We build heavy handling equipment in small series and sell it through dealers, who install it in feed mills, brickworks and foundry stores. Their customers stack bags, blocks and crates on pallets by hand hoist or with old gantry machines. They ask for a floor-mounted six-axis robot arm that lifts a full layer at once, and that can also tilt and turn awkward castings.

Pallets and conveyors stand all round the arm, so its swing may have no dead sector. Dealers move it with a 2-tonne fork truck, with tines of 120 × 50 mm that spread to 1,150 mm overall. It bolts to the floor plates they already stock. The gripper needs air at 6 bar, 24 V and six signals, taken from a point on the arm. A separate cabinet supplies and controls the motors.

We expect to sell 600 a year. Dealers can place the arm if it costs us no more than about €30,000 to build, without the cabinet.

| Need | Target or limit |
|---|---|
| Load, gripper included | 350 kg |
| Centre of the load | up to 200 mm ahead of the tool flange and 200 mm off its axis |
| Reach, swing axis to wrist centre | at least 2,400 mm |
| Swing | the whole circle |
| Speed | every axis at least 85°/s, the last at least 150°/s |
| Repeatability | ±0.5 mm |
| Mass | at most 1,900 kg |
| Motor supply | 400 V |
| Surroundings | IP54, 0 to 45 °C |
| Tool flange | six M12 on a 200 mm circle, 125 mm pilot, 12 mm pin |
| Floor plate | eight M20 at (±252, ±190) and (±190, ±252) mm; 35 mm locating sleeves at (-252, -190) and (252, 190) |
| Build cost | €30,000 |

## Design

**What 350 kg does at arm's length**

I start at the flange and work back. With the flange 285 mm from the wrist centre, the load sits √(485² + 200²) = 525 mm from it. That is 350 × 9.81 × 0.525 = 1,800 N m, plus some 90 for the tilting head. J4 and J5 must each hold about 1,890 N m. J6 sees 350 × 9.81 × 0.2 = 690 N m.

For the reach I put the shoulder 370 mm out from the swing axis, make the lower arm 1,050 mm long, and set the wrist centre 1,250 mm along the forearm and 200 mm above the elbow. Fully stretched, the load hangs 1.79 m from the elbow. J3 then holds 6,150 N m for the load and about 1,400 for the wrist, 7,600 in all. The forearm and the parts behind the elbow roughly cancel.

**Where the elbow's motor goes**

The obvious layout puts the J3 reducer at the elbow. J2 then carries its own moment and J3's as well, about 15,500 N m, and lifts a reducer and motor of over 100 kg too. Instead I drive the elbow from the shoulder. A 410 mm crank and a rear link form a parallelogram with the lower arm and the elbow housing. J2 now holds only what hangs at the elbow pin: (350 + 331 kg) × 9.81 × 1.014 m, plus about 1,100 for the lower arm and link, or 7,900 N m.

So both joints need nearly the same torque, and the cost aim settles the rest. I buy one type of cycloidal reducer twice, rated at 8,000 N m lasting and 19,000 peak, with like motors and covers. A spring balancer would relieve J2 alone. J3 would still need the same reducer, so the balancer would only add cost.

The parallelogram must stay away from its flat positions, so the crank is kept between 30° and 149° from the lower arm. At 30° and peak torque the link pulls 19,000 / (0.41 × sin 30°) = 93 kN, which sizes every pivot.

When the crank points down, the link passes the arm's 290 mm shoulder barrel. A straight bar 96 mm deep would clear it by 6 mm and leave no room for a 40 mm buffer. The link is therefore bent outward. At the knee it carries about 150 MPa in a section of 96 × 58 mm.

The link runs 60 mm to the near side of the arm's middle, beside the crank, which keeps it clear of the J1 motor and the cables on the swing axis. The price is an overhung crank pin. At its fillet, 93 kN × 33 mm on a diameter of 50 gives 250 MPa before the notch effect. It is of 42CrMo4, quenched and tempered, with a 5 mm fillet. Fatigue there and at the link's knee is still to be worked out. The pin at the elbow end is held on both sides.

**A wrist without motors**

Three wrist motors at the wrist would add about 500 N m to J3 and use up its margin. They sit behind the elbow and drive three nested shafts through the forearm, which also keeps cables off the forearm and wrist. Spur pairs of 54 and 36 teeth stand before the shafts, and cycloidal reducers of 113:1, 113:1 and 70:1 after them. For J4 and J5, 15 N m × 169.5 is 2,540 N m before losses, against 1,960 rated. J6 is rated at 890.

The innermost shaft is 20 mm thick and 1,392 mm long. Held only near its ends it would whirl at about 1,600 rpm, below the 1,980 it must run. A bronze bush in the middle of the tube round it cures that, as half the span whirls at four times the speed.

The forearm tube is 162 mm across with 12 mm walls. Near its root it carries about 33 MPa at rest.

**Swinging the whole circle**

J1 turns on a hollow reducer whose own bearings carry the arm, with a tilting moment of about 20 kN m at rest. It must be ordered for that and for the dynamic load on top. The loaded, stretched arm has about 5,000 kg m² about the swing axis. The 15,000 N m peak brings it to 100°/s in about 0.6 s.

A fixed end stop would cost a sector of some 17°. I let a striker push a sliding block 61 mm either way in a trough on the base, so the buffers act only at ±182°. In a runaway the arm brings 7.7 kJ, plus what its motor adds. A steel tube in the block crumples at an estimated 120 kN over 66 mm, which takes 7.9 kJ, and friction adds to that. It falls short if the motor keeps pushing: 15,000 N m, met 0.34 m from the axis, adds 15,000 × 0.066 / 0.34 = 2.9 kJ. The spinning parts of J1 bring some 1.2 kJ more: about 0.014 kg m² at the motor's 3,000 rpm, and 0.10 at the reducer input's 1,000. Before release the tube must be made to crumple at no less than (7.7 + 2.9 + 1.2) kJ / 66 mm = 179 kN, and pass a crash test. Striker, block, keeper, the trough's grey iron ends, the J1 reducer's bearings and the screws of the turret's foot must be made to match. None of this is in the model yet: it still has the 120 kN tube and the parts around it as they were.

The cables rise through a pipe in the reducer. The power cores run loose there, so a half turn is spread over 700 mm.

**Materials and processes at 600 a year**

The large pieces are sand castings: grey iron for the base and shoulder covers, ductile iron for the swing table, turret, arm, crank, link, elbow, forearm and wrist. Patterns pay at this volume, and welded boxes would need more labour and stress relief. The castings have 1 to 1.5° of draft on most walls and 3 mm of stock on machined faces. The lower arm is a cored box with 15 mm walls, up to 270 mm deep and 374 wide.

Pins, sleeves and the tool flange are turned. Gears are hobbed from 16MnCr5 and case-hardened, with flanks left unground. Steel plates are laser-cut. The motors' end pieces are milled aluminium and their encoder caps moulded PBT. The fork pockets are welded from tube and plate, with openings of 140 × 80 mm. Reducers, bearings, bevel gears, brakes and the motors' 400 V active parts are bought. Each winding has a thermistor for hot days.

**Building and servicing it**

Motors are built on the bench. Base, J1 reducer, table and turret go up first. The lower arm and crank hang between the cheeks while the two shoulder reducers come in from outside. The upper arm is pinned into the fork and the rear link follows. The wrist slides into the forearm with its shafts, and the elbow gears push on from behind.

The wrist's cables cross J2 in a loop of soft conduit and end at the elbow, where a bracket offers air, 24 V and signals. Each gear room has a nipple and an outlet, which lies beyond the reducer where there is one.

**Check against the brief**

- Load 350 kg: within lasting torque by hand sums, but to be tested. J2 holds 7,900 of 8,000 N m, J3 7,600 of 8,000, J4 and J5 1,890 of 1,960, J6 690 of 890. J2's margin is smaller than the likely error of my weights, and J3 to J5 have 5% or less. Parts must be weighed before release, and an overloaded joint given a larger reducer.
- Reach: met. With J2 at 75° and the crank at 149°, 370 + 1,014 + 1,257 = 2,641 mm, against 2,400.
- Swing: met, ±180°. The crash stop behind it is missed: its tube takes 7.9 kJ, friction aside, of the 11.8 kJ that a runaway brings with the motor pushing. Its forces rest on hand sums until a crash test.
- Speed: the gearing gives 95°/s or more, and 170°/s on J6, at about 3,000 motor rpm. Raising the full load at full reach at 85°/s needs 7,900 N m × 1.48 rad/s = 11.7 kW, plus losses, from a 6 kW motor that may draw 2.4 times its current for a second. At the 2,690 rpm this takes, its field is weakened and torque no longer follows current. Its peak curve must show 42 N m plus losses there, or J2 and J3 need stronger motors. To be tested.
- Repeatability: to be tested. Cycloidal reducers and preloaded tapered rollers serve it.
- Mass: met, 1,720 of 1,900 kg.
- 400 V: met by all six motors. IP54 and 0 to 45 °C: to be tested.
- Tool flange, floor plate, air and signals: met, with six M12 on 200 mm, 125 mm pilot and 12 mm pin hole; eight M20 holes and two 35 mm seats as given; hose, 24 V and six signals at the elbow.
- Fork truck: the tines fit, with 20 mm to spare in width. The lift itself is to be tested, once the folded arm's centre of mass is worked out against a 2-tonne truck's load chart.
- Cost: not costed, so the €30,000 is open until parts are quoted. Shared reducers, covers and motors, the missing balancer and unground gears serve it.

Weak spots, the last two still open:
- The linkage keeps the arm from folding flat.
- Turning J4 also moves J5 and J6 a little, which the controller must correct.
- Gears as hobbed will be heard at 13 m/s; if the buyer wants less, the flanks must be ground.
- The J2 conduit bends tightly at the ends of travel; its radius there must be worked out, and the loop lengthened if too small.

design.py (build123d, millimetres) builds the pieces and their assembly, and ends with product, the parts list, where each made piece names the folder of its shop programs. Its other words: bodies: what moves as one, the first standing still; joins: how the copies of a body hold; joints: a tree, each at 0 in the pose drawn; stops: copies that meet at the end of a range; loops: pins that close a linkage; couples: gears, screws, belts and cables; followers: pushed along until they touch; order: each copy with the way it comes from, and how far; show: about six seconds of the product at work; stands: false if it is held, hung or bolted down; mounted: what a wall, door or bench holds; pushed: stays until it is moved on; yearly: how many are made in a year; spec: the ratings, loads, sizes and flows of such a product; drives: what moves each axis; tools: tool points with their payload; harnesses: wires and cables with their ends, holds and runs, cut to length. Part 1 of 5:

FILE: design.py
"""Six-axis robot arm for 350 kg, whose elbow is driven from the shoulder through a crank and a rear link."""
from collections import defaultdict, namedtuple
from contextlib import contextmanager
from functools import cache
from math import acos, asin, atan2, cos, degrees, hypot, pi, radians, sin, sqrt, tan

from build123d import *


# ---------------------------------------------------------------- axes and pose
SHOULDER_OUT, SHOULDER_UP = 370, 950
ARM_LENGTH, CRANK_LENGTH, ELBOW_RISE, FOREARM_LENGTH, FLANGE_OUT = 1050, 410, 200, 1250, 285
LINK_ASIDE = 60  # the rear link runs close beside the crank, and so passes the J1 motor and the cables on the swing axis
SWING, LEAN, DIP, BEND = -90, 44, 70.5, 70.5  # J1 from the base's front, J2 forward, J3 down, J5 up
SWING_RANGE, LEAN_RANGE, RISE_RANGE, SPREAD_RANGE = (-180, 180), (-75, 75), (-133, 90), (30, 149)  # J1, J2, J3 from the horizontal, and the crank from the lower arm
OVERRUN = 2  # from the controller's limits to the buffers

HERE, FLIP, NEAR, FAR = Location(), Rot(180, 0, 0), Rot(90, 0, 0), Rot(-90, 0, 0)  # NEAR turns +z to -y, FAR to +y
SHOULDER = Pos(-SHOULDER_OUT, 0, SHOULDER_UP)
ARM = SHOULDER * Rot(0, -LEAN, 0)
CRANK = SHOULDER * Rot(0, 90 - DIP, 0)
ARM_END, CRANK_END = Pos(0, 0, ARM_LENGTH), Pos(0, 0, CRANK_LENGTH)
LINK = CRANK * CRANK_END * Pos(0, -LINK_ASIDE) * Rot(0, DIP - 90 - LEAN, 0)
FORE = ARM * ARM_END * Rot(0, LEAN - DIP - 90, 0) * Pos(ELBOW_RISE, 0, 0)  # z along the forearm, x to its top
WRIST = FORE * Pos(0, 0, FOREARM_LENGTH)
TILT = WRIST * Rot(0, BEND, 0)
ELBOW_PIVOT, LINK_PIVOT = Pos(-ELBOW_RISE, 0, 0), Pos(-ELBOW_RISE, -LINK_ASIDE, -CRANK_LENGTH)


def up(z):
    return Pos(0, 0, z)


def polar(radius, angle):
    return radius * cos(radians(angle)), radius * sin(radians(angle))


def bolt_circle(d, count, first=0):
    return tuple(polar(d / 2, first + 360 * k / count) for k in range(count))


def grid(xs, ys):
    return tuple((x, y) for x in xs for y in ys)


# ---------------------------------------------------------------- works standards
STOCK, DRAFT, LEAD_IN, EDGE = 3, 1.5, 1, 0.5  # machining stock and draft of castings; chamfers of seats and of turned edges
SLIP, TIGHT, SNUG, RUN = 0.04, 0.02, 0.012, 0.1  # on the diameter: off a turned pilot, onto a pressed shaft, onto one to 25 mm (k5), off a milled pilot or what runs
GRIP, LAND = 0.04, 0.06  # off the ground bore of a pressed pinion, and onto the crank pin's seat; onto the bore that a link pin bears in
CORD, GROOVE_WIDTH, GROOVE_DEPTH = 3, 4, 2.4  # O-rings and their grooves: squeezed by a fifth
GASKET, GASKET_GAP = 1, 0.8  # rubber sheet, free and squeezed
PITCH = {3: 0.5, 4: 0.7, 5: 0.8, 6: 1, 8: 1.25, 10: 1.5, 12: 1.75, 16: 2, 20: 1.5}  # M20 is the fine thread of cable entries
TAP_DRILL = {3: 2.5, 4: 3.3, 5: 4.2, 6: 5, 8: 6.8, 10: 8.5, 12: 10.2, 16: 14, 20: 18.5}
CLEAR = {3: 3.4, 4: 4.5, 5: 5.5, 6: 6.6, 8: 9, 10: 11, 12: 13.5, 16: 17.5}  # ISO 273, medium
COUNTERBORE = {5: 10, 6: 11, 8: 15, 10: 18, 12: 20, 16: 26}
HEAD = {3: (5.5, 2.5), 4: (7, 3), 5: (8.5, 4), 6: (10, 5), 8: (13, 6), 10: (16, 8), 12: (18, 10), 16: (24, 14)}  # ISO 4762: head, key
OUTLET_SCREW = {6: 8, 8: 10, 12: 16}  # by thread, the length of the screw that closes a grease outlet
TOOLING, PLUG_LENGTH = 6.6, 8  # holes by which a casting is screwed to its fixture; those into the hollow arm are plugged

# Holes and seats start in the plane "at" and go down its -z.
Holes = namedtuple("Holes", "at spots d depth kind sink bore", defaults=("drilled", None, 0))  # kind: drilled, reamed, tapped (through), blind (tapped), port (tapped, and drilled as deep as bore); sink: (d, depth)
Seat = namedtuple("Seat", "at d depth cored", defaults=(0,))  # a bore with a lead-in; cored: what is open before it is cut
Facing = namedtuple("Facing", "at outer inner height spigot", defaults=(STOCK, False))  # a ring cut down to "at"; spigot: its inner wall is a pilot
Rim = namedtuple("Rim", "at d size inside", defaults=(LEAD_IN, False))  # a round edge of the face "at", broken; on a cast wall by more than its skin strays
Groove = namedtuple("Groove", "at bore")  # in a face, for an O-ring of that bore
Drain = namedtuple("Drain", "radius d depth mouth thread")  # a pocket in a reducer's seat, at that radius; a radial port meets it at that depth, from the radius of its mouth
Key = namedtuple("Key", "width height length sunk hub")  # DIN 6885: depth in the shaft and in the hub
MAIN_KEY, WRIST_KEY, KEY, LOW_KEY = Key(10, 8, 40, 5, 3.3), Key(8, 7, 32, 4, 3.3), Key(6, 6, 18, 3.5, 2.8), Key(6, 4, 18, 2.5, 1.8)
DOWEL_D, DOWEL_LENGTH, DOWEL_IN = 8, 24, 11  # and how much of it is pressed in
CENTRE = ((0, 0),)


def clear(at, spots, thread, depth, sunk=0):
    return Holes(at, spots, CLEAR[thread], depth, sink=(COUNTERBORE[thread], sunk) if sunk else None)


def mouths(*patterns):
    return tuple(Rim(h.at * Pos(*spot), h.sink[0] if h.sink else h.d, EDGE, True) for h in patterns for spot in h.spots)


def exits(*patterns):
    return tuple(Rim(h.at * Pos(*spot, -h.depth) * FLIP, h.d, EDGE, True) for h in patterns for spot in h.spots)


def pin_at(bolts):
    """The place of the pin that clocks a flange: midway between its last screw and its first, with x pointing outward."""
    x, y = bolts[0]
    return Rot(0, 0, degrees(atan2(y, x)) - 180 / len(bolts)) * Pos(hypot(x, y), 0)


def pin_hole(at, depth=DOWEL_LENGTH - DOWEL_IN + 1):
    return Holes(at, CENTRE, DOWEL_D, depth, "reamed")


def grease_way(at, length):  # a thread for a nipple or a plug, and its drill's hole running on
    return Holes(at, CENTRE, 6, 10, "port", bore=length)


def drain(at, way):
    """The pocket and the port, along the x of at, by which spent grease leaves on the side of a reducer that lies opposite its nipple"""
    return (Holes(at, ((way.radius, 0),), way.d, way.depth + way.thread / 2, "pocket"),
            Holes(at * Pos(way.mouth, 0, -way.depth) * Rot(0, 90, 0), CENTRE, way.thread, OUTLET_SCREW[way.thread] + 3, "port", bore=way.mouth - way.radius - way.d / 2 + 3))


# ---------------------------------------------------------------- bought units
BEARINGS = {"6004": (20, 42, 12, 70), "6205": (25, 52, 15, 130), "6304": (20, 52, 15, 145), "6304 NR": (20, 52, 15, 150), "6206": (30, 62, 16, 200), "6007": (35, 62, 14, 155), "6208": (40, 80, 18, 370),
            "6011": (55, 90, 18, 385), "6016": (80, 125, 22, 850), "32010": (50, 80, 20, 370), "32013": (65, 100, 23, 630)}  # bore, outside, width, grams
STOCK_BEARINGS = "6004", "6205"
SNAP_RING = 57.9, 1.1, 3.6  # ISO 464, on the NR bearing: outside, thickness, its seat below the face
NEEDLES = {"HK2016": (20, 26, 16, 19), "HK3520": (35, 42, 20, 46)}
THRUST = 35, 20.1, 4  # needle cage AXK 2035 between two AS washers: outside, bore, height
Clip = namedtuple("Clip", "thickness band groove width")  # by shaft; the last two are its groove's
CLIPS = {20: Clip(1.2, 2.6, 19, 1.3), 35: Clip(0.8, 2.5, 34, 0.9), 55: Clip(0.8, 4, 54, 0.9)}  # DIN 471 on bars; on the tubes light rings, whose grooves are shallow
SHIMS, SHIM = {20: 26, 35: 45, 90: 99.5}, 1  # bore: outside; the usual pack, which is picked at assembly to set backlash or preload
WAVE_SPRING = 2  # fitted height; 3 when free
LOCKNUT_D, LOCKNUT_T, LOCKNUT_PITCH = 70, 13, 1.5  # KMK 10
CAGE_ROOM = {"32010": (56, 73), "32013": (72, 90)}  # at a cone's small end its cage stands out between these diameters
SEALS = {30: (47, 7), 35: (62, 7), 40: (62, 8), 55: (72, 8), 70: (85, 8), 80: (100, 10), 100: (120, 12)}  # DIN 3760, by shaft: outside, width
NEEDLE_SEAL = 4  # width of the G sealing ring that has a needle bearing's diameters

# A reducer's case seats at z = 0 with its pilot below; its carrier seats at z = height.
Reducer = namedtuple("Reducer", "pilot pilot_length flange flange_length body body_length carrier height bore case_bolts case_thread carrier_bolts carrier_thread ratio kg ways")
Ways = namedtuple("Ways", "d circle first")
SWING_REDUCER = Reducer(450, 10, 520, 100, 520, 100, 400, 108, 140, bolt_circle(480, 24, 7.5), 12, bolt_circle(340, 18), 16, 60, (72, 76, 9), Ways(40, 260, 10))
SHOULDER_REDUCER = Reducer(340, 8, 400, 35, 346, 148, 310, 159, 56, bolt_circle(372, 24, 7.5), 12, bolt_circle(275, 20, 86), 16, 190, (30, 56, 2.4), Ways(40, 170, 0))
ROLL_REDUCER = Reducer(220, 8, 276, 32, 232, 77, 195, 85, 76, bolt_circle(254, 16, 11.25), 10, bolt_circle(165, 12, 15), 10, 113, (9, 12, 1.4), Ways(16, 124, 60))
BEND_REDUCER = Reducer(190, 20, 234, 18, 190, 35, 164, 42, 50, bolt_circle(212, 16, 11.25), 8, bolt_circle(134, 12, 15), 10, 113, (5.5, 8, 0.7), Ways(14, 92, 90))
TWIST_REDUCER = Reducer(150, 6, 190, 53, 190, 53, 134, 61, 56, bolt_circle(170, 12, 15), 8, bolt_circle(100, 8, 22.5), 10, 70, (5.5, 5.5, 0.9), Ways(8, 63, 90))


def reducer_ways(r, at, depth, count=3):
    return Holes(at, bolt_circle(r.ways.circle, count, r.ways.first), r.ways.d, depth)


# ---------------------------------------------------------------- servo motors: z = 0 on the flange, the shaft toward -z
Motor = namedtuple("Motor", "name square corners pilot circle thread shield stator housing room room_depth tie_circle tie front_bearing rear_bearing "
                            "nose nose_end key collar rotor rotor_length brake brake_height brake_bore brake_torque cap cap_height cap_circle rating kg")
MAIN = Motor("Main", 174, 230, 114.3, 200, 12, 28, 130, 82, 150, 62, 166, 6, "6208", "6205", 35, 70, MAIN_KEY, 48, 112, 110, 124, 36, 30, 75, 150, 75, 116, "400 V 6 kW 50 N m 16 A", (11, 6, 3))
SMALL = Motor("Wrist", 130, 166, 110, 145, 8, 25, 90, 75, 110, 57, 124, 6, "6206", "6004", 24, 50, WRIST_KEY, 36, 78, 70, 88, 30, 25, 20, 112, 45, 84, "400 V 2.5 kW 15 N m 7.5 A", (4.6, 1.9, 1.2))
MOTOR_PILOT, STATOR_PILOT, NOSE_START, SHAFT_TAIL, AIR_GAP = 4, 3, 8, -4, 0.8
MAGNET, HOLDER, HOLDER_STEM = (6, 2.5), (12, 6.5), (8, 8)  # diameter and height; the brass holder stands the magnet off the steel shaft
END_WASHERS = {"Main": (45, 9, 8), "Wrist": (34, 9, 6)}  # outside, bore, thickness
BOARD_D, BOARD_T, BOARD_RISE, BOARD_SCREWS = 68, 1.6, 5, bolt_circle(60, 3, 90)
CAP_WALL, CAP_DRAFT, CAP_ROUND, CAP_WELL, CAP_SOCKET_UP, CAP_SOCKET_HOLE = 2.5, 2, 12, 9, 20, 12.2
CAP_CORNER, CAP_WELL_ROUND = CAP_WALL / 2, 1  # where a screw's well meets the crown inside; and its floor, round the screw's head
POWER_SOCKET_UP, POWER_MOUTH, SIGNAL_MOUTH = 17, 18, 14

# ---------------------------------------------------------------- base and swing
BASE_HALF, BASE_CORNER, BASE_HEIGHT, BASE_WALL, BASE_DECK, FOOT_RISE = 310, 120, 165, 16, 22, 5
DRUM_D, DRUM_TOP, BASE_MARK_ANGLE = 540, 189, 135
SWING_DRAIN, DRAIN_PAD = Drain(150, 32, 9, 279, 12), (30, 36, 5)  # at the lowest point of the J1 reducer
BOX_HALF, BOX_FRONT, BOX_REAR, BOX_HEIGHT = 228, 280, 560, 236
WINDOW, WINDOW_UP, FOAM, FOAM_BAND, FOAM_SEAT = (364, 144), 120, 3, 14, 2  # the panel's foam gasket lies in a recess, squeezed by a third
TRANSIT, TRANSIT_T, TRANSIT_WINDOW, TRANSIT_SCREWS = (140, 104), 22, (96, 72), grid((-60, 60), (-20, 20))  # where the cables leave the closed connector box
TRANSIT_AT = Pos(-80, BASE_HALF + 10, 78) * FAR
NOTCH = 24, 75
SWING_SEAT, SWING_PLAY = 184, 0.16  # the J1 reducer's seats are milled, and so opened by what milling scatters
TABLE_SEAT = SWING_SEAT + SWING_REDUCER.height
PIPE_D, PIPE_BORE, PIPE_COLLAR, PIPE_SUNK, PIPE_TOP = 100, 88, 112, 12, 440
LINER_BORE, LINER_LENGTH, LINER_LIP = 68, 40, 5  # the cables turn in it, clear of the pipe's rim
ANCHORS = grid((-252, 252), (-190, 190)) + grid((-190, 190), (-252, 252))  # for M20
ANCHOR_BOSS, ANCHOR_SEAT = 64, 60
ANCHOR_SLEEVE = 35, 12  # two feet take the floor plate's locating sleeves
PANEL, PANEL_T = (430, 210), 6
PANEL_AT = Pos(0, BOX_REAR, WINDOW_UP) * FAR * Rot(0, 0, 180)
PANEL_SCREWS = grid((-203, 0, 203), (-93, 93))
Inlet = namedtuple("Inlet", "at window screws")  # bulkhead housings of EN 175301-801, sizes 24 B and 16 B
INLETS = {"Power": Inlet((-120, 0), (36, 112), grid((-16, 16), (-65, 65))), "Signal": Inlet((-45, 0), (36, 86), grid((-16, 16), (-51.5, 51.5)))}
AIR_AT, AIR_THREAD, AIR_BACK = (25, -40), 16, 24
BATTERY_AT, BATTERY_WINDOW, BATTERY_SCREWS = (135, 0), (82, 82), grid((-48, 48), (-48, 48))
EARTH_AT, EARTH_WASHER = (-165, -50), (11, 6.4, 0.7)  # the washer is DIN 6798 A
FUSE_AT, FUSE_HOLE, FUSE_DEPTH = (45, 50), 12.5, 32
TABLE_RIM, TABLE_RIM_Z, TABLE_TOP, TABLE_BORE = 736, (335, 347), 350, 430
# The J1 stop: a striker under the table pushes a block along a trough in the base, so that a full turn is left. Beyond that a steel tube in the block crumples,
# at 120 kN over 66 mm. With the block's friction that takes 10 kJ; the loaded arm has 7.7 kJ at full speed and reach. Tube and pad are renewed after a crash
STRIKER_HALF, STRIKER_RADII, STRIKER_Z, STRIKER_CORNER = 4.5, (236, 356), 304, 4  # half its angle; root and tip
STOP_FOOT, STOP_NECK, STOP_NOSE = (128, 64, 4), (80, 38, 10), (44, 30, 10)  # length, width, corner radius
FOOT_HEIGHT, NECK_HEIGHT, NOSE_HEIGHT, STOP_FILLET, STOP_PLAY = 60, 120, 152, 3, 0.3
CRUSH_D, CRUSH_WALL, CRUSH_LENGTH, CRUSH_SUNK, CRUSH_ROOM = 35, 3, 100, 34, (48, 28)  # the folds gather in the room round the tube's root
STOP_PAD = 42, 5  # it quiets the block in daily work
TROUGH, TROUGH_AT, KEEPER_T = (428, 116, 24), Pos(0, 333, BOX_HEIGHT + STOCK), 20
KEEPER_SCREWS = grid((-190, -80, -48, -16, 16, 48, 80, 190), (-45, 45))  # close together where the block's heel lifts

# ---------------------------------------------------------------- turret and shoulder
TURRET_HALF, CHEEK_INSIDE, CHEEK_RIM, CHEEK_R, TURRET_ROUND = 305, 284, 264, 252, 18
FLOOR_Z, FLOOR_D, FOOT_D, FOOT_BORE = (405, 440), 590, 520, 432
CHIN, LIP, HEEL, HIP = (-455, 405), (-640, 775), (75, 405), (-15, 830)  # corners of the side outline
FRONT_WALL, LEDGE = 20, (-560, 750)
STOP_RIB = 36  # carries the J2 backward buffer
COVER_SEAT, COVER_D, COVER_PILOT, COVER_T, COVER_BOSS, COVER_TOP, COVER_SPIGOT = 312, 480, 410, 18, 316, 23, 8
COVER_SCREWS, COVER_DOWEL_IN = bolt_circle(452, 12, 195), 14
HUB_FACE, HUB_D, HUB_FLANGE = 150, 400, 34
HUB_DRAIN, HUB_DRAIN_ANGLE = Drain(158, 10, 21, HUB_D / 2 + 1, 8), 60  # to the rear, between two of the reducer's screws
SWING_MESH = 2.5, 99, 33, 25  # module, centre gear, pinion, face
SWING_MOTOR_ANGLE, SWING_MOTOR_Z = 55, 444
SWING_MOTOR = Rot(0, 0, SWING_MOTOR_ANGLE) * Pos(SWING_MESH[0] * (SWING_MESH[1] + SWING_MESH[2]) / 2, 0, SWING_MOTOR_Z)
SWING_GEAR_Z, SWING_GEAR_BORE, SWING_GEAR_SCREWS = 372, 120, bolt_circle(150, 6)
POCKET, POCKET_WALL, POCKET_X, POCKET_Y, POCKET_Z = (150, 90), 5, (-545, -15), 485, 525
BRACKET, BRACKET_T, BRACKET_AT, BRACKET_SCREWS = (320, 130), 15, (-280, 505), grid((-120, 120), (-30, 40))
WEB_T, WEB_X = 12, 148
DOG, DOG_T, DOG_PAD, DOG_AT, DOG_SCREWS = (110, 70), 12, 28, (22, 387), grid((-36, 36), (-20, 20))
Buffer = namedtuple("Buffer", "d height thread stud")
BUFFER, BUFFER_X, STOP_BUFFER = Buffer(100, 45, 16, 28), -592, Buffer(80, 40, 12, 20)
MARK, MARK_T, MARK_LINE = (16, 8), 1, 0.3  # zero marks, and their engraved line
LUG, LUG_AT, LUG_EYE, LUG_FACE = (110, 80), (8, 765), 24, 288  # lifting lugs behind the cheeks
STAND_OFF, CLAMP_BAND, CLAMP_TAB = (16, 60), (2, 16), 2  # cable clamps: spacer, band's thickness and width, tab
MAIN_BUNDLE, WRIST_BUNDLE, PAIR_BUNDLE, CONDUIT = 27, 27, 19, 42  # the clamps' bores
Angle = namedtuple("Angle", "foot upright wall width screws")  # EN 10056 angle, its foot along x and its upright along z
LOOM_BRACKET, LOOM_BRACKET_AT = Angle(100, 200, 10, 60, ((38, 0), (82, 0))), Pos(-50, CHEEK_INSIDE, 780) * NEAR * Rot(0, 0, 180)  # holds the cables high over the swing axis

# ---------------------------------------------------------------- links; a row is z, x from, x to, y from, y to, corner radius
ARM_ROWS = ((0, -110, 54, -84, 124, 26), (130, -158, 54, -90, 132, 26), (240, -180, 54, -102, 142, 28), (360, -190, 54, -146, 166, 30), (480, -202, 54, -182, 184, 30),
            (640, -218, 52, -187, 187, 30), (850, -180, 52, -187, 187, 30), (980, -136, 52, -187, 187, 30), (1060, -88, 52, -187, 187, 30))
ARM_WALL, ARM_HOLLOW, ARM_BARREL, ARM_BARREL_FACE = 15, (70, 865), 290, 102
JOURNAL_FACE, JOURNAL_IN = ARM_BARREL_FACE + 5, 40  # the journal that steadies the crank
FORK_HALF, FORK_ROOT, EAR_D, EAR_FACE = 127, 885, 186, 192
FORK_SLOPE = Pos(16, 0, FORK_ROOT) * Rot(0, 60, 0)  # the root falls away behind, for the elbow's lever
ARM_CLAMPS = (266, 152), (610, 192), (760, 192)  # along the arm, and the boss's face
ARM_HEEL, HEEL_Y, HEEL_WIDTH = ((0, -140, 110), (300, -132, -80)), 50, 80  # meets the J2 backward buffer; at root and tip: x, z from, z to
HEEL_ROOM = (40, -115, 58), (265, -112, -82)
FOREARM_STOP = 205  # where the buffer at the fork's root bears, along the forearm
LINK_KNEE = 68  # where the other one bears, on the link's inner edge
ELBOW_PIN_HALF, ELBOW_PIN_HEAD, ELBOW_BOSS, ELBOW_BOSS_HALF = 177, (CAGE_ROOM["32013"][0], 10), 120, 122
ELBOW_CAP, CRANK_FLANGE = (156, 10, bolt_circle(132, 6), 8), (112, 12, bolt_circle(93, 6), 8)  # diameter, height, screws, thread
LINK_FLANGE, END_PLATE, END_SPIGOT = (104, 10, bolt_circle(88, 4, 45), 6), (ELBOW_PIN_HEAD[0], 13, bolt_circle(42, 3), 8), 2  # likewise; the plate closes the elbow pin
CRANK_BOSS, CRANK_INSIDE, CRANK_OUTSIDE, CRANK_BORE = 122, 101, 168, 70
CRANK_SIDE = ((160, 105), (82, 225, 90), (59, CRANK_LENGTH))  # half of the lever, flared into the hub
LINK_ROWS = ((0, -34, 46, -29, 29, 12), (50, -2, 86, -29, 29, 12), (170, 33, 127, -29, 29, 12), (310, 65, 163, -29, 29, 12), (400, 69, 165, -29, 29, 12),
             (560, 41, 137, -29, 29, 12), (800, 7, 97, -29, 29, 12), (980, -23, 61, -29, 29, 12), (1050, -34, 46, -29, 29, 12))
LINK_ENDS, LINK_EYE, LINK_HALF, CUP_SEAT = (HERE, ARM_END), 110, 38, 7  # the last two from the link's middle plane
PIN_D, PIN_GRIP, PIN_THREAD, PIN_FILLET, SLEEVE_D = 50, 146, 15, 5, 70

# ---------------------------------------------------------------- elbow housing and forearm, along FORE
GEAR_FACE, PLATE_T, ROOT_FACE, ROOT_D, ROOT_PILOT, ROOT_SPIGOT, ROOT_T = -150, 25, 25, 270, 150, 6, 25
CASE_ROWS = ((GEAR_FACE - STOCK, -112, 158, -150, 150, 84), (-125, -112, 156, -149, 149, 84), (-85, -112, 149, -143, 143, 84), (-45, -124, 148, -143, 143, 100), (-10, -132, 142, -140, 140, 124))
CASE_ROOM = ((GEAR_FACE - 40, -90, 135, -127, 127, 60), (-110, -90, 134, -127, 127, 60), (-52, -90, 134, -127, 127, 62), (-6, -86, 92, -92, 92, 76))
CASE_BAND = 304, -24, 6  # diameter, from, to
CASE_RECESS, CASE_RECESS_AT = (108, 42), Pos(16, -139, -78) * NEAR  # cast into the near side
SERVICE_BRACKET, SERVICE_AT = Angle(80, 80, 8, 64, grid((64,), (-16, 16))), Pos(112, 154, -68) * FAR * Rot(0, 0, 180)  # air and signals for the tool
LEVER_HALF, LEVER_FACES, LEVER_EAR, LEVER_GAP, LEVER_FORK = 70, (120, -6), 112, 41, -285  # the faces are toward the near side
LEVER_SIDE = ((-252, 0), (-242, -170, 300), (-246, -CRANK_LENGTH), (-150, -CRANK_LENGTH), (-146, -126, 15), (-114, -126, 15), (-114, -170), (-70, -170), (-70, 0))
LEVER_ROOM, LEVER_VENT = ((LEVER_FORK - 24, -222, -172), (-110, -222, -172), (-56, -222, -132)), 36  # its core: z, x from, x to; and the core's print in the far wall
PLATE_OUTLINE = ((-114, -151, 24), (160, -151, 84), (160, 151, 84), (-114, 151, 24))
PLATE_SCREWS = tuple((x, side * y) for side in (-1, 1) for x, y in ((146, 68), (127, 113), (62, 138), (-4, 139), (-101, 11)))  # clear of the motors' O-rings
PLATE_DOWELS = ((-101, -42), (98, 133))
ELBOW_MESH, PINION_OVER = (2, 54, 36, 20), 2  # module, gear, pinion, face; the pinion is wider by this on each side
ELBOW_CENTRES = ELBOW_MESH[0] * (ELBOW_MESH[1] + ELBOW_MESH[2]) / 2
Train = namedtuple("Train", "angle sockets gear_z d bore start end")  # the motor's place and turn, the gear's rear face, the shaft and its ends
TRAINS = {"J4": Train(0, 180, -86, 55, 42, -93, 955), "J5": Train(120, 0, -116, 35, 26, -121, 1203), "J6": Train(240, 180, -146, 20, 0, -161, 1231)}
NEEDLE_DEPTH, SEAT_STEP = 42, 0.5  # how deep a needle bearing lies in each end of a tube; behind it its seal stands on this step
NEEDLE_PAIR = 67, 17  # how deep two of them lie in the J5 tube's front end, where they carry the J6 shaft's mitre gear
STEADY, STEADY_PORT = (24.75, 20.06, 24), 3  # outside, bore, length; and the hole in the J5 tube through which it is bonded
ROOT_SCREWS = bolt_circle(236, 16, 11.25)
ROLL_SEAT, FRONT_T, FOREARM_WALL = 908, 23, 12
ROOT_EDGE, FRONT_EDGE = 3.5, 1.5  # cast chamfers behind the two flanges; back-facing takes 2 off the first
BULKHEAD, BULKHEAD_BORE, ROLL_ROOM = (872, 886), 66, 164  # the wall that keeps the J4 reducer's grease out of the tube, and the room before it
FOREARM_SIDE = ((102, 52), (90, 85), (84, 135), (81, 200), (81, 450), (82, 700), (87, 820), (96, 882))  # radius, z

# ---------------------------------------------------------------- wrist, from its centre
NECK_SEAT = ROLL_SEAT + ROLL_REDUCER.height - FOREARM_LENGTH
NECK_FACE, NECK_FLANGE, NECK_FLANGE_END, NECK_D, NECK_START, NECK_ROOM = NECK_SEAT - 5, 218, -222, 168, -194, 142
NECK_DRAIN = Drain(67, 10, 12, NECK_FLANGE / 2, 8)  # of the J4 reducer
BARREL_D, BARREL_HALF, BARREL_ROOM = 236, 90, 184
LID, LID_PILOT, LID_SCREWS = (184, 10), 140, bolt_circle(164, 6, 30)
Bevel = namedtuple("Bevel", "module teeth face bore hub front back")  # front and back: the bore's ends, from the apex
BIG_BEVEL, SMALL_BEVEL = Bevel(3, 30, 15, 35, 60, 47, 68), Bevel(2.5, 22, 11, 20, 36, 19, 42)  # the small one has a rim of 5 over its keyway
MITRE_ROOM, MITRE_SPAN = 62, (-8, 36)  # a cored slot behind the J6 reducer, through which the front shaft's gear is put on: its width, and its ends toward the near side
CARTRIDGE_D, CARTRIDGE_FLANGE, CARTRIDGE_SEAT, CARTRIDGE_NOSE, CARTRIDGE_BORE = 100, (116, 8), 50, 78, 56
CARTRIDGE_BEARING = NECK_SEAT + 10  # behind it a seal parts the J4 reducer's grease from the wrist's
TILT_MESH = 2, 30, 50, 20  # module, gears, idler, face
FRONT_AXIS = TILT_MESH[0] * (TILT_MESH[1] + TILT_MESH[2])
SIDE_INNER, SIDE_FLOOR, SIDE_GEARS, SIDE_FACE, SIDE_COVER_T = 128, 153, 157, 182, 10  # distances from the wrist's middle plane
SIDE_R, SIDE_FRONT, SIDE_BULGE, SIDE_ROOM, FRONT_ROOM = 99, 184, 210, 80, 36
SIDE_PAD, IDLER_PILOT = SIDE_FLOOR - 2, 25  # the machined places of the gear room's floor
RETAINER, RETAINER_T, RETAINER_EAR, RETAINER_SCREWS = (54, 38), 4, 16, bolt_circle(76, 2)
NOSE_BACK, NOSE_FACE, NOSE_D = 124, 195, 194
SIDE_SCREWS = ((0, -89), *((side * x, z) for side in (-1, 1) for x, z in ((76, -47), (86, 60), (80, 165))))
FLANGE_D, FLANGE_RIM, FLANGE_PILOT, FLANGE_RECESS, FLANGE_CIRCLE = 250, 20, 125, 8, 200  # ISO 9409-1-200-6-M12


# ================================================================ features, used inside a BuildPart
def outline(points):
    """A face in XY through points; a third number rounds that corner."""
    with BuildSketch() as sketch:
        Polygon(*[p[:2] for p in points], align=None)
        for x, y, *radius in points:
            if radius:
                fillet(sketch.vertices().sort_by_distance((x, y, 0))[0], radius[0])
    return sketch.face()


def oblong(width, height, radius):
    return outline([(a * width / 2, b * height / 2, radius) for a, b in ((-1, -1), (1, -1), (1, 1), (-1, 1))])


def octagon_corners(across):
    return bolt_circle(across / cos(pi / 8), 8, 22.5)


def octagon(across):
    return outline(octagon_corners(across))


def spin(points, at=HERE, mode=Mode.ADD):
    """Revolves an outline of (radius, z) about the z of at."""
    revolve(at * NEAR * outline(points), Axis.Z.located(at), mode=mode)


def rod(d, z0, z1, at=HERE, mode=Mode.ADD, bore=0):
    spin([(bore / 2, z0), (d / 2, z0), (d / 2, z1), (bore / 2, z1)], at, mode)


def prism(face, z0, z1, at=HERE, mode=Mode.ADD):
    extrude(at * up(z0) * face, z1 - z0, dir=Plane(at).z_dir, mode=mode)


def block(xs, ys, zs, at=HERE, mode=Mode.ADD):
    prism(outline([(xs[0], ys[0]), (xs[1], ys[0]), (xs[1], ys[1]), (xs[0], ys[1])]), *zs, at, mode)


def drafted(shape, z0, z1, at=HERE, mode=Mode.ADD, angle=DRAFT):
    """Draws shape(inset) from z0 to z1, narrowing by the draft."""
    loft([at * up(z0) * shape(0), at * up(z1) * shape(abs(z1 - z0) * tan(radians(angle)))], ruled=True, mode=mode)


def boss(d, z0, z1, at=HERE, mode=Mode.ADD, angle=DRAFT, corner=0):
    """A cast boss that is d across at z1, and grows by the draft toward z0; corner rounds its rim."""
    spin([(0, z0), (d / 2 + abs(z1 - z0) * tan(radians(angle)), z0), (d / 2, z1, corner) if corner else (d / 2, z1), (0, z1)], at, mode)


def stepped(start, *steps, edge=EDGE, inside=False):
    """A turned contour of (radius, z) through steps of (diameter, end), with its standing edges chamfered."""
    way, points = -1 if inside else 1, []
    for k, (d, end) in enumerate(steps):
        r = d / 2
        proud = [d > 0 and (j in (-1, len(steps)) or way * (d - steps[j][0]) > 2 * edge and steps[j][0] > 0) for j in (k - 1, k + 1)]
        points += [(r - way * edge, start), (r, start + edge)] if proud[0] else [(r, start)]
        points += [(r, end - edge), (r - way * edge, end)] if proud[1] else [(r, end)]
        start = end
    return points


def bored(start, *steps):
    return stepped(start, *steps, inside=True)


def turn(outside, inside=None):
    spin(outside + (inside or [(0, outside[0][1]), (0, outside[-1][1])])[::-1])


def drill_depth(holes):
    return holes.bore or holes.depth + (2 if holes.kind == "reamed" else 3 * PITCH[holes.d])


def cut_outline(f):
    """Half the section of what a facing, a groove, a broken rim, a seat or a hole takes away."""
    if isinstance(f, Facing):
        r, top = f.inner / 2, f.height + 1
        lead = [(r - LEAD_IN, top), (r - LEAD_IN, f.height - STOCK), (r, f.height - STOCK - LEAD_IN)] if f.spigot else [(r, top)]
        return [(r, 0), (f.outer / 2, 0), (f.outer / 2, top), *lead]
    if isinstance(f, Groove):
        inner, outer = ((f.bore + CORD + way * GROOVE_WIDTH) / 2 for way in (-1, 1))
        return [(inner, -GROOVE_DEPTH), (outer, -GROOVE_DEPTH), (outer, 0), (inner, 0)]
    r = f.d / 2
    if isinstance(f, Rim):
        out = -f.size if f.inside else f.size
        return [(r - out, 0), (r + out, -2 * f.size), (r + out, 0)]
    if isinstance(f, Seat):
        return [(0, -f.depth), (r, -f.depth), (r, -LEAD_IN), (r + LEAD_IN, 0), (0, 0)]
    mouth = [(f.sink[0] / 2, 0), (f.sink[0] / 2, -f.sink[1]), (r, -f.sink[1])] if f.sink else [(r, 0)]
    floor = [(0, -f.depth)]
    if f.kind in ("blind", "port", "reamed"):
        core = r - 0.1 if f.kind == "reamed" else TAP_DRILL[f.d] / 2
        floor = [(core, -f.depth), (core, -drill_depth(f)), (0, -drill_depth(f) - core / tan(radians(59)))]
    return [(0, 0), *mouth, (r, -f.depth), *floor]


def machine(*features):
    """Cuts facings, grooves, seats and holes."""
    cuts = []
    for f in features:
        cut = Solid.revolve(NEAR * outline(cut_outline(f)), 360, Axis.Z)
        cuts += [f.at * Pos(*spot) * cut for spot in getattr(f, "spots", [(0, 0)])]
    add(cuts, mode=Mode.SUBTRACT)


def key_outline(key):
    with BuildSketch() as sketch:
        SlotOverall(key.length, key.width)
    return sketch.face()


def key_at(d, z):
    """The place of a key on the +x side of a shaft."""
    return Pos(d / 2, 0, z) * Rot(0, 90, 0)


def keyseat(key, d, z):
    prism(key_outline(key), -key.sunk, 1, key_at(d, z), Mode.SUBTRACT)


def clip_grooves(d, starts):
    for z in starts:
        rod(d + 1, z, z + CLIPS[d].width, mode=Mode.SUBTRACT, bore=CLIPS[d].groove)


def keyway(key, d, z0, z1):
    block((0, d / 2 + key.hub), (-key.width / 2, key.width / 2), (z0, z1), mode=Mode.SUBTRACT)


def flank(module, teeth, backlash):
    """(radius, half angle of the tooth) at root, foot, middle and tip of a 20 degree involute."""
    pitch = module * teeth / 2
    base, root, tip = pitch * cos(radians(20)), pitch - 1.25 * module, pitch + module
    involute = lambda r: tan(acos(min(base / r, 1))) - acos(min(base / r, 1))
    foot = max(base, root + 0.25 * module)
    return [(r, degrees((pi * module / 2 - backlash) / (2 * pitch) + involute(pitch) - involute(r))) for r in (root, foot, (foot + tip) / 2, tip)]


@cache
def gear_outline(module, teeth):
    side = flank(module, teeth, 0.05 * module)
    edges = []
    for k in range(teeth):
        rise, fall = ([polar(r, 360 * k / teeth + way * a) for r, a in side] for way in (-1, 1))
        edges += [Edge.make_line(*rise[:2]), Edge.make_three_point_arc(*rise[1:]), Edge.make_line(rise[3], fall[3]), Edge.make_three_point_arc(*fall[:0:-1]),
                  Edge.make_line(fall[1], fall[0]), Edge.make_line(fall[0], polar(side[0][0], 360 * (k + 1) / teeth - side[0][1]))]
    return Face(Wire(edges))


def tip_diameter(module, teeth):
    return module * (teeth + 2)


def between_rows(rows, z):
    """The row at z, on curves that pass through the given rows and never overshoot them."""
    rates = [[(v - u) / (b[0] - a[0]) for u, v in zip(a, b)] for a, b in zip(rows, rows[1:])]
    slopes = [rates[0], *([2 * p * q / (p + q) if p * q > 0 else 0 for p, q in zip(a, b)] for a, b in zip(rates, rates[1:])), rates[-1]]
    k = max(i for i in range(len(rates)) if i == 0 or rows[i][0] <= z)
    h = rows[k + 1][0] - rows[k][0]
    t = (z - rows[k][0]) / h
    return [(1 + 2 * t) * (1 - t) ** 2 * a + t * (1 - t) ** 2 * h * p + t * t * (3 - 2 * t) * b + t * t * (t - 1) * h * q
            for a, b, p, q in zip(rows[k], rows[k + 1], slopes[k], slopes[k + 1])]


def section(row, parting, wall=0):
    """A rounded box section whose sides lean in from the parting plane, x = 0 or y = 0."""
    x0, x1, y0, y1, r = row[1] + wall, row[2] - wall, row[3] + wall, row[4] - wall, row[5] - wall
    lean = tan(radians(DRAFT))
    if parting == "x":
        return outline([(x0, y0 - x0 * lean, r), (0, y0), (x1, y0 + x1 * lean, r), (x1, y1 - x1 * lean, r), (0, y1), (x0, y1 + x0 * lean, r)])
    return outline([(x0 - y0 * lean, y0, r), (x1 + y0 * lean, y0, r), (x1, 0), (x1 - y1 * lean, y1, r), (x0 + y1 * lean, y1, r), (x0, 0)])


def sculpt(rows, parting, count, wall=0, span=None, mode=Mode.ADD):
    """Lofts a flowing body along z through evenly spaced sections; with wall, the room inside it."""
    z0, z1 = span or (rows[0][0], rows[-1][0])
    heights = [z0 + (z1 - z0) * k / (count - 1) for k in range(count)]
    loft([up(z) * section(between_rows(rows, z), parting, wall) for z in heights], mode=mode)


# ================================================================ base, swing table, turret
BASE_SEATS = (Seat(up(DRUM_TOP), SWING_REDUCER.carrier + SWING_PLAY, DRUM_TOP - SWING_SEAT, PIPE_BORE), Seat(up(SWING_SEAT), PIPE_COLLAR, PIPE_SUNK, PIPE_BORE),
              pin_hole(up(SWING_SEAT) * FLIP * pin_at(SWING_REDUCER.carrier_bolts) * FLIP, DOWEL_IN + 1))
BASE_FEET = tuple(Facing(Pos(x, y) * FLIP, ANCHOR_BOSS + 8, 0) for x, y in ANCHORS)
BASE_DATUMS = tuple(Seat(Pos(*ANCHORS[k]) * FLIP, *ANCHOR_SLEEVE, 20) for k in (0, 3))
BASE_ANCHORS = Holes(up(ANCHOR_SEAT + STOCK), ANCHORS, 24, ANCHOR_SEAT + STOCK, sink=(38, STOCK))
BASE_TAPS = Holes(up(SWING_SEAT), SWING_REDUCER.carrier_bolts, 16, SWING_SEAT - BASE_HEIGHT + BASE_DECK, "tapped")
BASE_PANEL_TAPS = Holes(PANEL_AT, PANEL_SCREWS, 6, 12, "blind")
BASE_TOOLING = Holes(up(DRUM_TOP), bolt_circle(470, 4, 45), TOOLING, DRUM_TOP - BASE_HEIGHT + BASE_DECK)
BASE_TRANSIT_TAPS, BASE_KEEPER_TAPS = Holes(TRANSIT_AT, TRANSIT_SCREWS, 6, 15, "blind"), Holes(TROUGH_AT, KEEPER_SCREWS, 12, 28, "blind")
BASE_SUMP, BASE_DRAIN = drain(up(SWING_SEAT) * Rot(0, 0, -SWING_REDUCER.ways.first), SWING_DRAIN)
DRAIN_FACE = Rot(0, 0, -SWING_REDUCER.ways.first) * Pos(SWING_DRAIN.mouth, 0, BASE_HEIGHT + EDGE)  # the foot of the milled seat of the drain's screw
BASE_MARK_AT = Rot(0, 0, BASE_MARK_ANGLE) * key_at(DRUM_D, DRUM_TOP) * Rot(0, -20, 0) * Pos(9, 0, -EDGE)  # on a cast flat
STOP_AT = TROUGH_AT * up(-FOOT_HEIGHT - STOP_PLAY)


def stop_travel():
    """How far the striker has pushed the block when J1 stands at its overrun."""
    (length, width, corner), angle = STOP_NOSE, radians(STRIKER_HALF + OVERRUN)
    return round(length / 2 - corner + (corner + (TROUGH_AT.position.Y + width / 2 - corner) * sin(angle)) / cos(angle))


STOP_REACH = stop_travel() + CRUSH_LENGTH - CRUSH_SUNK + STOP_PAD[1]  # of the block, with its tube crumpled
STOP_ENDS = tuple(up(FOOT_HEIGHT / 2) * Rot(0, 90 * way, 0) * up(STOP_FOOT[0] / 2) for way in (-1, 1))
STOP_SOCKETS = tuple(Holes(end, CENTRE, CRUSH_D + EDGE, CRUSH_SUNK, "pocket", CRUSH_ROOM) for end in STOP_ENDS)
KEEPER_HOLES = clear(up(KEEPER_T), KEEPER_SCREWS, 12, KEEPER_T)


def grown(size, spare):
    """An oblong that is larger all round by spare."""
    return oblong(size[0] + 2 * spare, size[1] + 2 * spare, size[2] + spare)


def stop_way(stock=0):
    return grown((STOP_FOOT[0] + 2 * STOP_REACH, STOP_FOOT[1] + STOP_PLAY, 10), -stock)


def base_plan(inset):
    a, b, r = BASE_HALF - inset, BASE_HALF - BASE_CORNER - inset * tan(pi / 8), 26 - inset
    return outline([(x, y, r) for x, y in ((a, b), (b, a), (-b, a), (-a, b), (-a, -b), (-b, -a), (b, -a), (a, -b))])


def box_plan(inset, front):
    return outline([(inset - BOX_HALF, front, 18), (BOX_HALF - inset, front, 18), (BOX_HALF - inset, BOX_REAR + 30), (inset - BOX_HALF, BOX_REAR + 30)])


def foam_outline(spare=0):
    return oblong(*(size + 2 * (FOAM_BAND + spare) for size in WINDOW), 30)


def behind(y):
    block((-BASE_HALF, BASE_HALF), (y, y + 100), (-50, BOX_HEIGHT + 10), mode=Mode.SUBTRACT)


@cache
def base_outside():
    with BuildPart() as part:
        extrude(up(-STOCK) * box_plan(0, BOX_FRONT), BOX_HEIGHT + STOCK, taper=DRAFT)
        fillet(part.edges().group_by(Axis.Z)[-1], 8)
        extrude(up(-STOCK) * box_plan(6, BOX_FRONT - 50), BASE_HEIGHT - 12, taper=DRAFT)
        behind(BOX_REAR)
        with BuildPart() as plinth:
            extrude(up(-STOCK) * base_plan(0), BASE_HEIGHT + STOCK, taper=DRAFT)
            fillet(plinth.edges().group_by(Axis.Z)[-1], 10)
            boss(DRUM_D, BASE_HEIGHT - 1, DRUM_TOP, angle=20)
            block((-12, 12), (-25, 25), (0, 2), BASE_MARK_AT, Mode.SUBTRACT)
        drafted(lambda inset: grown(DRAIN_PAD, inset), DRUM_TOP - 2, BASE_HEIGHT - 1, DRAIN_FACE * Pos(STOCK - DRAIN_PAD[0] / 2, 0, -DRAIN_FACE.position.Z), angle=1)
        drafted(lambda inset: grown(TROUGH, inset), STOCK, BASE_HEIGHT - 16 - TROUGH_AT.position.Z, TROUGH_AT, angle=1)
        drafted(lambda inset: stop_way(STOCK - inset), STOCK, FOOT_HEIGHT + STOCK + 1, STOP_AT, Mode.SUBTRACT, 1)
    return part.part


@cache
def base_room():
    ceiling = BASE_HEIGHT - BASE_DECK
    with BuildPart() as part:
        extrude(up(FOOT_RISE + BASE_WALL) * box_plan(BASE_WALL, BASE_HALF), BOX_HEIGHT - FOOT_RISE - 2 * BASE_WALL, taper=DRAFT)
        behind(BOX_REAR - BASE_DECK)
        prism(oblong(TRANSIT[0] + 4, TRANSIT[1] + 4, 8), -12, 0, TRANSIT_AT, Mode.SUBTRACT)
        block((-BOX_HALF, BOX_HALF), (-TROUGH[1] / 2, TROUGH[1] / 2), (-BASE_DECK, FOOT_HEIGHT), STOP_AT, Mode.SUBTRACT)
        extrude(base_plan(BASE_WALL), ceiling, taper=DRAFT)
        prism(oblong(*TRANSIT_WINDOW, 16), -40, 1, TRANSIT_AT)
        block((-BASE_HALF - 20, BASE_HALF + 20), (-BASE_HALF - 30, BOX_REAR + 20), (-40, FOOT_RISE))
        rod(PIPE_BORE, ceiling - 1, DRUM_TOP + 30)
        prism(oblong(*WINDOW, 20), -BASE_DECK - 1, 1, PANEL_AT)
        prism(foam_outline(1), -FOAM_SEAT, 1, PANEL_AT)
        prism(Pos(0, NOTCH[1] / 2 - 10) * oblong(NOTCH[0], NOTCH[1] + 20, 10), BASE_HALF - 30, BASE_HALF + 20, NEAR)
        for spot in ANCHORS:
            boss(ANCHOR_BOSS, ceiling + 1, -STOCK, Pos(*spot), Mode.SUBTRACT, corner=7)
            spin([(0, -10), (10, -10), (10, ANCHOR_SEAT + STOCK), (21, ANCHOR_SEAT + STOCK), (21, BASE_HEIGHT + 40), (0, BASE_HEIGHT + 40)], Pos(*spot))
    return part.part


@cache
def make_base():
    with BuildPart() as part:
        add(base_outside())
        add(base_room(), mode=Mode.SUBTRACT)
        prism(grown(TROUGH, STOCK), 0, STOCK + 1, TROUGH_AT, Mode.SUBTRACT)
        prism(stop_way(), 0, FOOT_HEIGHT + 1, STOP_AT, Mode.SUBTRACT)
        chamfer(part.faces().sort_by(Axis.Z)[-1].outer_wire().edges(), EDGE)
        block((0, 2 * STOCK), (-DRAIN_PAD[1], DRAIN_PAD[1]), (0, DRUM_TOP - BASE_HEIGHT), DRAIN_FACE, Mode.SUBTRACT)
        machine(*BASE_FEET, *BASE_DATUMS, *BASE_SEATS, BASE_ANCHORS, BASE_TAPS, BASE_PANEL_TAPS, BASE_TOOLING, BASE_TRANSIT_TAPS, BASE_KEEPER_TAPS, BASE_SUMP, BASE_DRAIN)
        machine(*exits(BASE_TAPS))
    return part.part


@cache
def make_swing_stop():
    with BuildPart() as part:
        prism(oblong(*STOP_FOOT), 0, FOOT_HEIGHT)
        for size, root, top in ((STOP_NECK, FOOT_HEIGHT, NECK_HEIGHT), (STOP_NOSE, NECK_HEIGHT, NOSE_HEIGHT)):
            prism(oblong(*size), root, top)
            fillet(part.faces().filter_by(Plane.XY).sort_by(Axis.Z)[-2].inner_wires()[0].edges(), STOP_FILLET)
        machine(*STOP_SOCKETS)
    return part.part


@cache
def make_crush_tube():  # normalised precision tube EN 10305-1
    with BuildPart() as part:
        rod(CRUSH_D, 0, CRUSH_LENGTH, bore=CRUSH_D - 2 * CRUSH_WALL)
    return part.part


def keeper_blank():
    plate, slot = oblong(*TROUGH), grown((STOP_NECK[0] + 2 * STOP_REACH, *STOP_NECK[1:]), STOP_FILLET + EDGE)
    with BuildSketch() as sketch:
        add(plate)
        add(slot, mode=Mode.SUBTRACT)
    return sketch.face()


@cache
def make_stop_keeper():
    with BuildPart() as part:
        prism(keeper_blank(), 0, KEEPER_T)
        chamfer(part.edges().group_by(Axis.Z)[-1], EDGE)
        machine(KEEPER_HOLES)
    return part.part


@cache
def make_panel_gasket():
    with BuildPart() as part:
        prism(foam_outline(), 0, FOAM)
        prism(oblong(*WINDOW, 20), 0, FOAM, mode=Mode.SUBTRACT)
    return part.part


@cache
def make_zero_mark():
    with BuildPart() as part:
        prism(oblong(*MARK, 1), 0, MARK_T)
        block((-MARK[0], MARK[0]), (-MARK_LINE / 2, MARK_LINE / 2), (MARK_T - MARK_LINE, MARK_T), mode=Mode.SUBTRACT)
    return part.part


PANEL_UNITS = {**{f"{name} inlet": (inlet.at, inlet.screws) for name, inlet in INLETS.items()}, "Battery case": (BATTERY_AT, BATTERY_SCREWS)}
PANEL_TAPS = Holes(up(PANEL_T), tuple((x + u, y + v) for (x, y), screws in PANEL_UNITS.values() for u, v in screws), 4, PANEL_T, "tapped")
PANEL_EARTH = Holes(up(PANEL_T), (EARTH_AT,), 6, PANEL_T, "tapped")
PANEL_HOLES = clear(up(PANEL_T), PANEL_SCREWS, 6, PANEL_T)


def panel_blank():
    with BuildSketch() as sketch:
        RectangleRounded(*PANEL, 8)
        for inlet in INLETS.values():
            with Locations(inlet.at):
                RectangleRounded(*inlet.window, 3, mode=Mode.SUBTRACT)
        with Locations(AIR_AT):
            Circle((AIR_THREAD + EDGE) / 2, mode=Mode.SUBTRACT)
        with Locations(BATTERY_AT):
            RectangleRounded(*BATTERY_WINDOW, 3, mode=Mode.SUBTRACT)
        with Locations(FUSE_AT):
            Circle(FUSE_HOLE / 2, mode=Mode.SUBTRACT)
        with Locations(*PANEL_SCREWS):
            Circle(PANEL_HOLES.d / 2, mode=Mode.SUBTRACT)
    return sketch.face()


@cache
def make_connector_panel():
    with BuildPart() as part:
        prism(panel_blank(), 0, PANEL_T)
        chamfer(part.faces().sort_by(Axis.Z)[-1].outer_wire().edges(), EDGE)
        machine(PANEL_TAPS, PANEL_EARTH)
    return part.part


PIPE = stepped(-PIPE_SUNK, (PIPE_COLLAR - 1.5 * RUN, 0), (PIPE_D, PIPE_TOP - SWING_SEAT), edge=LEAD_IN), stepped(-PIPE_SUNK, (PIPE_BORE, PIPE_TOP - SWING_SEAT), edge=2, inside=True)


@cache
def make_cable_pipe():
    with BuildPart() as part:
        turn(*PIPE)
    return part.part

LINER = (stepped(-LINER_LENGTH, (PIPE_BORE + RUN, 0), (PIPE_D, LINER_LIP), edge=LEAD_IN), stepped(-LINER_LENGTH, (LINER_BORE, LINER_LIP), edge=5, inside=True))


@cache
def make_pipe_liner():
    return turned_piece(LINER)


TABLE_PIN = up(TABLE_TOP) * pin_at(SWING_REDUCER.case_bolts)
TABLE_UNDER = (Facing(up(TABLE_SEAT) * FLIP, SWING_REDUCER.flange + 8, TABLE_BORE - 4), Seat(up(TABLE_SEAT) * FLIP, SWING_REDUCER.pilot + SWING_PLAY, SWING_REDUCER.pilot_length + 1, TABLE_BORE),
               pin_hole(up(TABLE_SEAT) * FLIP * pin_at(SWING_REDUCER.case_bolts)))
TABLE_ABOVE = (Facing(up(TABLE_TOP), SWING_REDUCER.flange + 12, TABLE_BORE - 4), Seat(up(TABLE_TOP), SWING_REDUCER.pilot, 7, TABLE_BORE), pin_hole(TABLE_PIN, DOWEL_IN + 1),
               Groove(up(TABLE_TOP), SWING_REDUCER.pilot + 6))
TABLE_HOLES = clear(up(TABLE_TOP), SWING_REDUCER.case_bolts, 12, TABLE_TOP - TABLE_SEAT)
TABLE_TOOLING = Holes(up(TABLE_RIM_Z[1]), bolt_circle(660, 8, 22.5), TOOLING, TABLE_RIM_Z[1] - TABLE_RIM_Z[0])
TABLE_MOUTHS = mouths(TABLE_TOOLING) + exits(TABLE_TOOLING)


@cache
def table_outside():
    def striker(spare):
        with BuildSketch() as sketch:
            Circle(STRIKER_RADII[1] + spare)
            Circle(STRIKER_RADII[0] - spare, mode=Mode.SUBTRACT)
            with Locations((0, -spare / sin(radians(STRIKER_HALF)))):
                Polygon((0, 0), *(polar(TABLE_RIM, 90 + way * STRIKER_HALF) for way in (-1, 1)), align=None, mode=Mode.INTERSECT)
            fillet(sketch.vertices(), STRIKER_CORNER)
        return sketch.face()

    r, rim, (low, high) = SWING_REDUCER.flange / 2, TABLE_RIM / 2, TABLE_RIM_Z
    with BuildPart() as part:
        spin([(0, TABLE_SEAT - STOCK), (r, TABLE_SEAT - STOCK), (r + 1, low - 16, 6), (r + 45, low, 20), (rim, low), (rim - 1, high, 4), (r + 4, high), (r + 3, TABLE_TOP + STOCK), (0, TABLE_TOP + STOCK)])
        drafted(striker, STRIKER_Z, low, Rot(0, 0, 90))
    return part.part


@cache
def table_room():
    with BuildPart() as part:
        rod(TABLE_BORE, TABLE_SEAT - 40, TABLE_TOP + 40)
    return part.part


@cache
def make_swing_table():
    with BuildPart() as part:
        add(table_outside())
        add(table_room(), mode=Mode.SUBTRACT)
        machine(*TABLE_UNDER, *TABLE_ABOVE, TABLE_HOLES, TABLE_TOOLING)
        machine(*TABLE_MOUTHS)
    return part.part


SIDES = NEAR, FAR * Rot(0, 0, 180)  # both with y upward
TURRET_UNDER = (Facing(up(TABLE_TOP - 6) * FLIP, SWING_REDUCER.pilot + 4, FOOT_BORE - 4), Facing(up(TABLE_TOP) * FLIP, FOOT_D + 2, SWING_REDUCER.pilot - 2 * RUN, 6 + STOCK, True),
                Seat(up(FLOOR_Z[0]) * FLIP, SEALS[PIPE_D][0], SEALS[PIPE_D][1] + 2, PIPE_D + 8), pin_hole(TABLE_PIN * FLIP))
TURRET_MOTOR_SEAT = (Facing(SWING_MOTOR, MAIN.corners + 8, MAIN.pilot - 10), Seat(SWING_MOTOR, MAIN.pilot, SWING_MOTOR_Z - FLOOR_Z[0], MAIN.pilot - 2 * STOCK))
TURRET_MOTOR_TAPS = Holes(SWING_MOTOR, bolt_circle(MAIN.circle, 4, 45), MAIN.thread, 24, "blind")
TURRET_FOOT_HOLES = clear(up(SWING_MOTOR_Z), tuple(p for p in SWING_REDUCER.case_bolts if not 12 < abs(degrees(atan2(p[1], p[0])) - SWING_MOTOR_ANGLE) < 20), 12, SWING_MOTOR_Z - TABLE_TOP, 18)
CHEEK_SEATS = tuple((Facing(SHOULDER * side * up(COVER_SEAT), COVER_D + 8, COVER_PILOT - 10), Seat(SHOULDER * side * up(COVER_SEAT), COVER_PILOT, COVER_SEAT - CHEEK_RIM, COVER_PILOT - 2 * STOCK),
                     Holes(SHOULDER * side * up(COVER_SEAT), COVER_SCREWS, 16, 30, "blind"), pin_hole(SHOULDER * side * up(COVER_SEAT) * pin_at(COVER_SCREWS), COVER_DOWEL_IN + 1)) for side in SIDES)
CHEEK_RIMS = tuple(Rim(cuts[0].at, COVER_D) for cuts in CHEEK_SEATS)
BRACKETS = tuple(Pos(BRACKET_AT[0], 0, BRACKET_AT[1]) * side * up(TURRET_HALF) for side in SIDES)
TURRET_BRACKET_HOLES = tuple(clear(at, BRACKET_SCREWS, 12, TURRET_HALF - CHEEK_INSIDE) for at in BRACKETS)
DOG_SEAT = Pos(DOG_AT[0], -TURRET_HALF, DOG_AT[1]) * NEAR
TURRET_DOG_TAPS = Holes(DOG_SEAT, DOG_SCREWS, 12, 16, "blind")
TURRET_BUFFER_TAP = Holes(Pos(BUFFER_X, 0, LIP[1] + 5), CENTRE, 16, LIP[1] + 5 - LEDGE[1], "tapped")
WALL_LEAN = degrees(atan2(CHIN[0] - LIP[0], LIP[1] - CHIN[1]))
HEEL_FACE = Pos(ARM_HEEL[1][0], HEEL_Y, ARM_HEEL[1][1]) * Rot(0, -DRAFT, 0) * Pos(-STOP_BUFFER.d / 2, 0)
CRANK_LOWEST = Pos((SHOULDER * Rot(0, 90 + RISE_RANGE[1] + OVERRUN, 0) * Pos(0, -(CRANK_INSIDE + CRANK_OUTSIDE) / 2, CRANK_LENGTH)).position)
TURRET_STOPS = (Holes(SHOULDER * Rot(0, OVERRUN - LEAN_RANGE[0], 0) * HEEL_FACE * up(-STOP_BUFFER.height), CENTRE, STOP_BUFFER.thread, STOP_BUFFER.stud + 3, "blind"),
                Holes(CRANK_LOWEST * Rot(0, 90 - WALL_LEAN, 0) * up(-CRANK_BOSS / 2 - 1 - STOP_BUFFER.height), CENTRE, STOP_BUFFER.thread, 30, "tapped"))  # J2 backward and J3 upward
TURRET_GREASE = Holes(up(FLOOR_Z[1]), ((165, -70), (-185, 50)), 6, FLOOR_Z[1] - FLOOR_Z[0], "tapped")
TURRET_TOOLING = tuple(Holes(Pos(0, y) * NEAR, ((-545, 725), (-290, 630), (-30, 500), (-150, 700)), TOOLING, TURRET_HALF - CHEEK_INSIDE) for y in (-TURRET_HALF, CHEEK_INSIDE))
CHEEK_CLAMPS = tuple(Holes(side * up(TURRET_HALF), spots, 8, TURRET_HALF - CHEEK_INSIDE, "tapped") for side, spots in zip(SIDES, (((-55, 665),), ((55, 665),))))
CHEEK_BRACKET_TAPS = Holes(LOOM_BRACKET_AT * up(CHEEK_INSIDE - TURRET_HALF) * FLIP, LOOM_BRACKET.screws, 8, TURRET_HALF - CHEEK_INSIDE, "tapped")
FLOOR_CLAMPS = Holes(up(FLOOR_Z[1]), ((200, -15), (130, -150)), 8, 16, "blind")
LUG_EYES = tuple(Holes(Pos(LUG_AT[0] + 20, 0, LUG_AT[1]) * side * up(LUG_FACE), CENTRE, LUG_EYE, LUG_FACE - CHEEK_RIM) for side in SIDES)
CHEEK_MOUTHS = *mouths(*LUG_EYES, TURRET_TOOLING[0], CHEEK_BRACKET_TAPS), *exits(TURRET_TOOLING[1])
FOOT_MOUTHS = tuple(rim for rim in mouths(TURRET_FOOT_HOLES._replace(at=up(FLOOR_Z[1]))) if (rim.at.position - SWING_MOTOR.position).length > MAIN.corners / 2)


def cheek_outline(inset):
    """The turret from the side: chin, lip, the round of the shoulder, hip and heel."""
    centre = Vector(-SHOULDER_OUT, SHOULDER_UP)
    to_hip = Vector(*HIP) - centre
    leave = degrees(atan2(to_hip.Y, to_hip.X) + acos(CHEEK_R / to_hip.length))
    rim = [centre + Vector(*polar(CHEEK_R, angle)) for angle in (leave, 110, 205)]
    with BuildSketch() as sketch:
        with BuildLine():
            Polyline(rim[2], (rim[2].X, LIP[1]), LIP, CHIN, HEEL, HIP, rim[0])
            ThreePointArc(*rim)
        make_face()
        for corner, radius in ((CHIN, 70), (HIP, 150)):
            fillet(sketch.vertices().sort_by_distance((*corner, 0))[0], radius)
        if inset:
            offset(amount=-inset, kind=Kind.INTERSECTION)
    return sketch.face()


@cache
def turret_outside():
    lean = TURRET_HALF * tan(radians(1))
    with BuildPart() as part:
        for y in (TURRET_HALF, -TURRET_HALF):
            drafted(lambda inset: cheek_outline(round(inset - lean, 3)), 0, y, NEAR, angle=1)
        rims = part.edges().group_by(Axis.Y)
        fillet(rims[0] + rims[-1], TURRET_ROUND)
        spin([(0, TABLE_TOP - 6 - STOCK), (SWING_REDUCER.pilot / 2 + STOCK, TABLE_TOP - 6 - STOCK), (SWING_REDUCER.pilot / 2 + STOCK, TABLE_TOP - STOCK), (FOOT_D / 2, TABLE_TOP - STOCK),
              (FOOT_D / 2, FLOOR_Z[0] - 4, 12), (FLOOR_D / 2, FLOOR_Z[0] + 7, 8), (FLOOR_D / 2, FLOOR_Z[1] - 10), (FLOOR_D / 2 - 40, FLOOR_Z[1] + 10), (0, FLOOR_Z[1] + 10)])
        for side in SIDES:
            boss(COVER_D, CHEEK_INSIDE, COVER_SEAT + STOCK, SHOULDER * side)
            drafted(lambda inset: oblong(LUG[0] - 2 * inset, LUG[1] - 2 * inset, 20), CHEEK_RIM - 2, LUG_FACE, Pos(LUG_AT[0], 0, LUG_AT[1]) * side)
        drafted(lambda inset: oblong(DOG[0] + 4 - 2 * inset, DOG[1] + 2 - 2 * inset, 8), -DOG_PAD, 0, DOG_SEAT, angle=1)
    return part.part
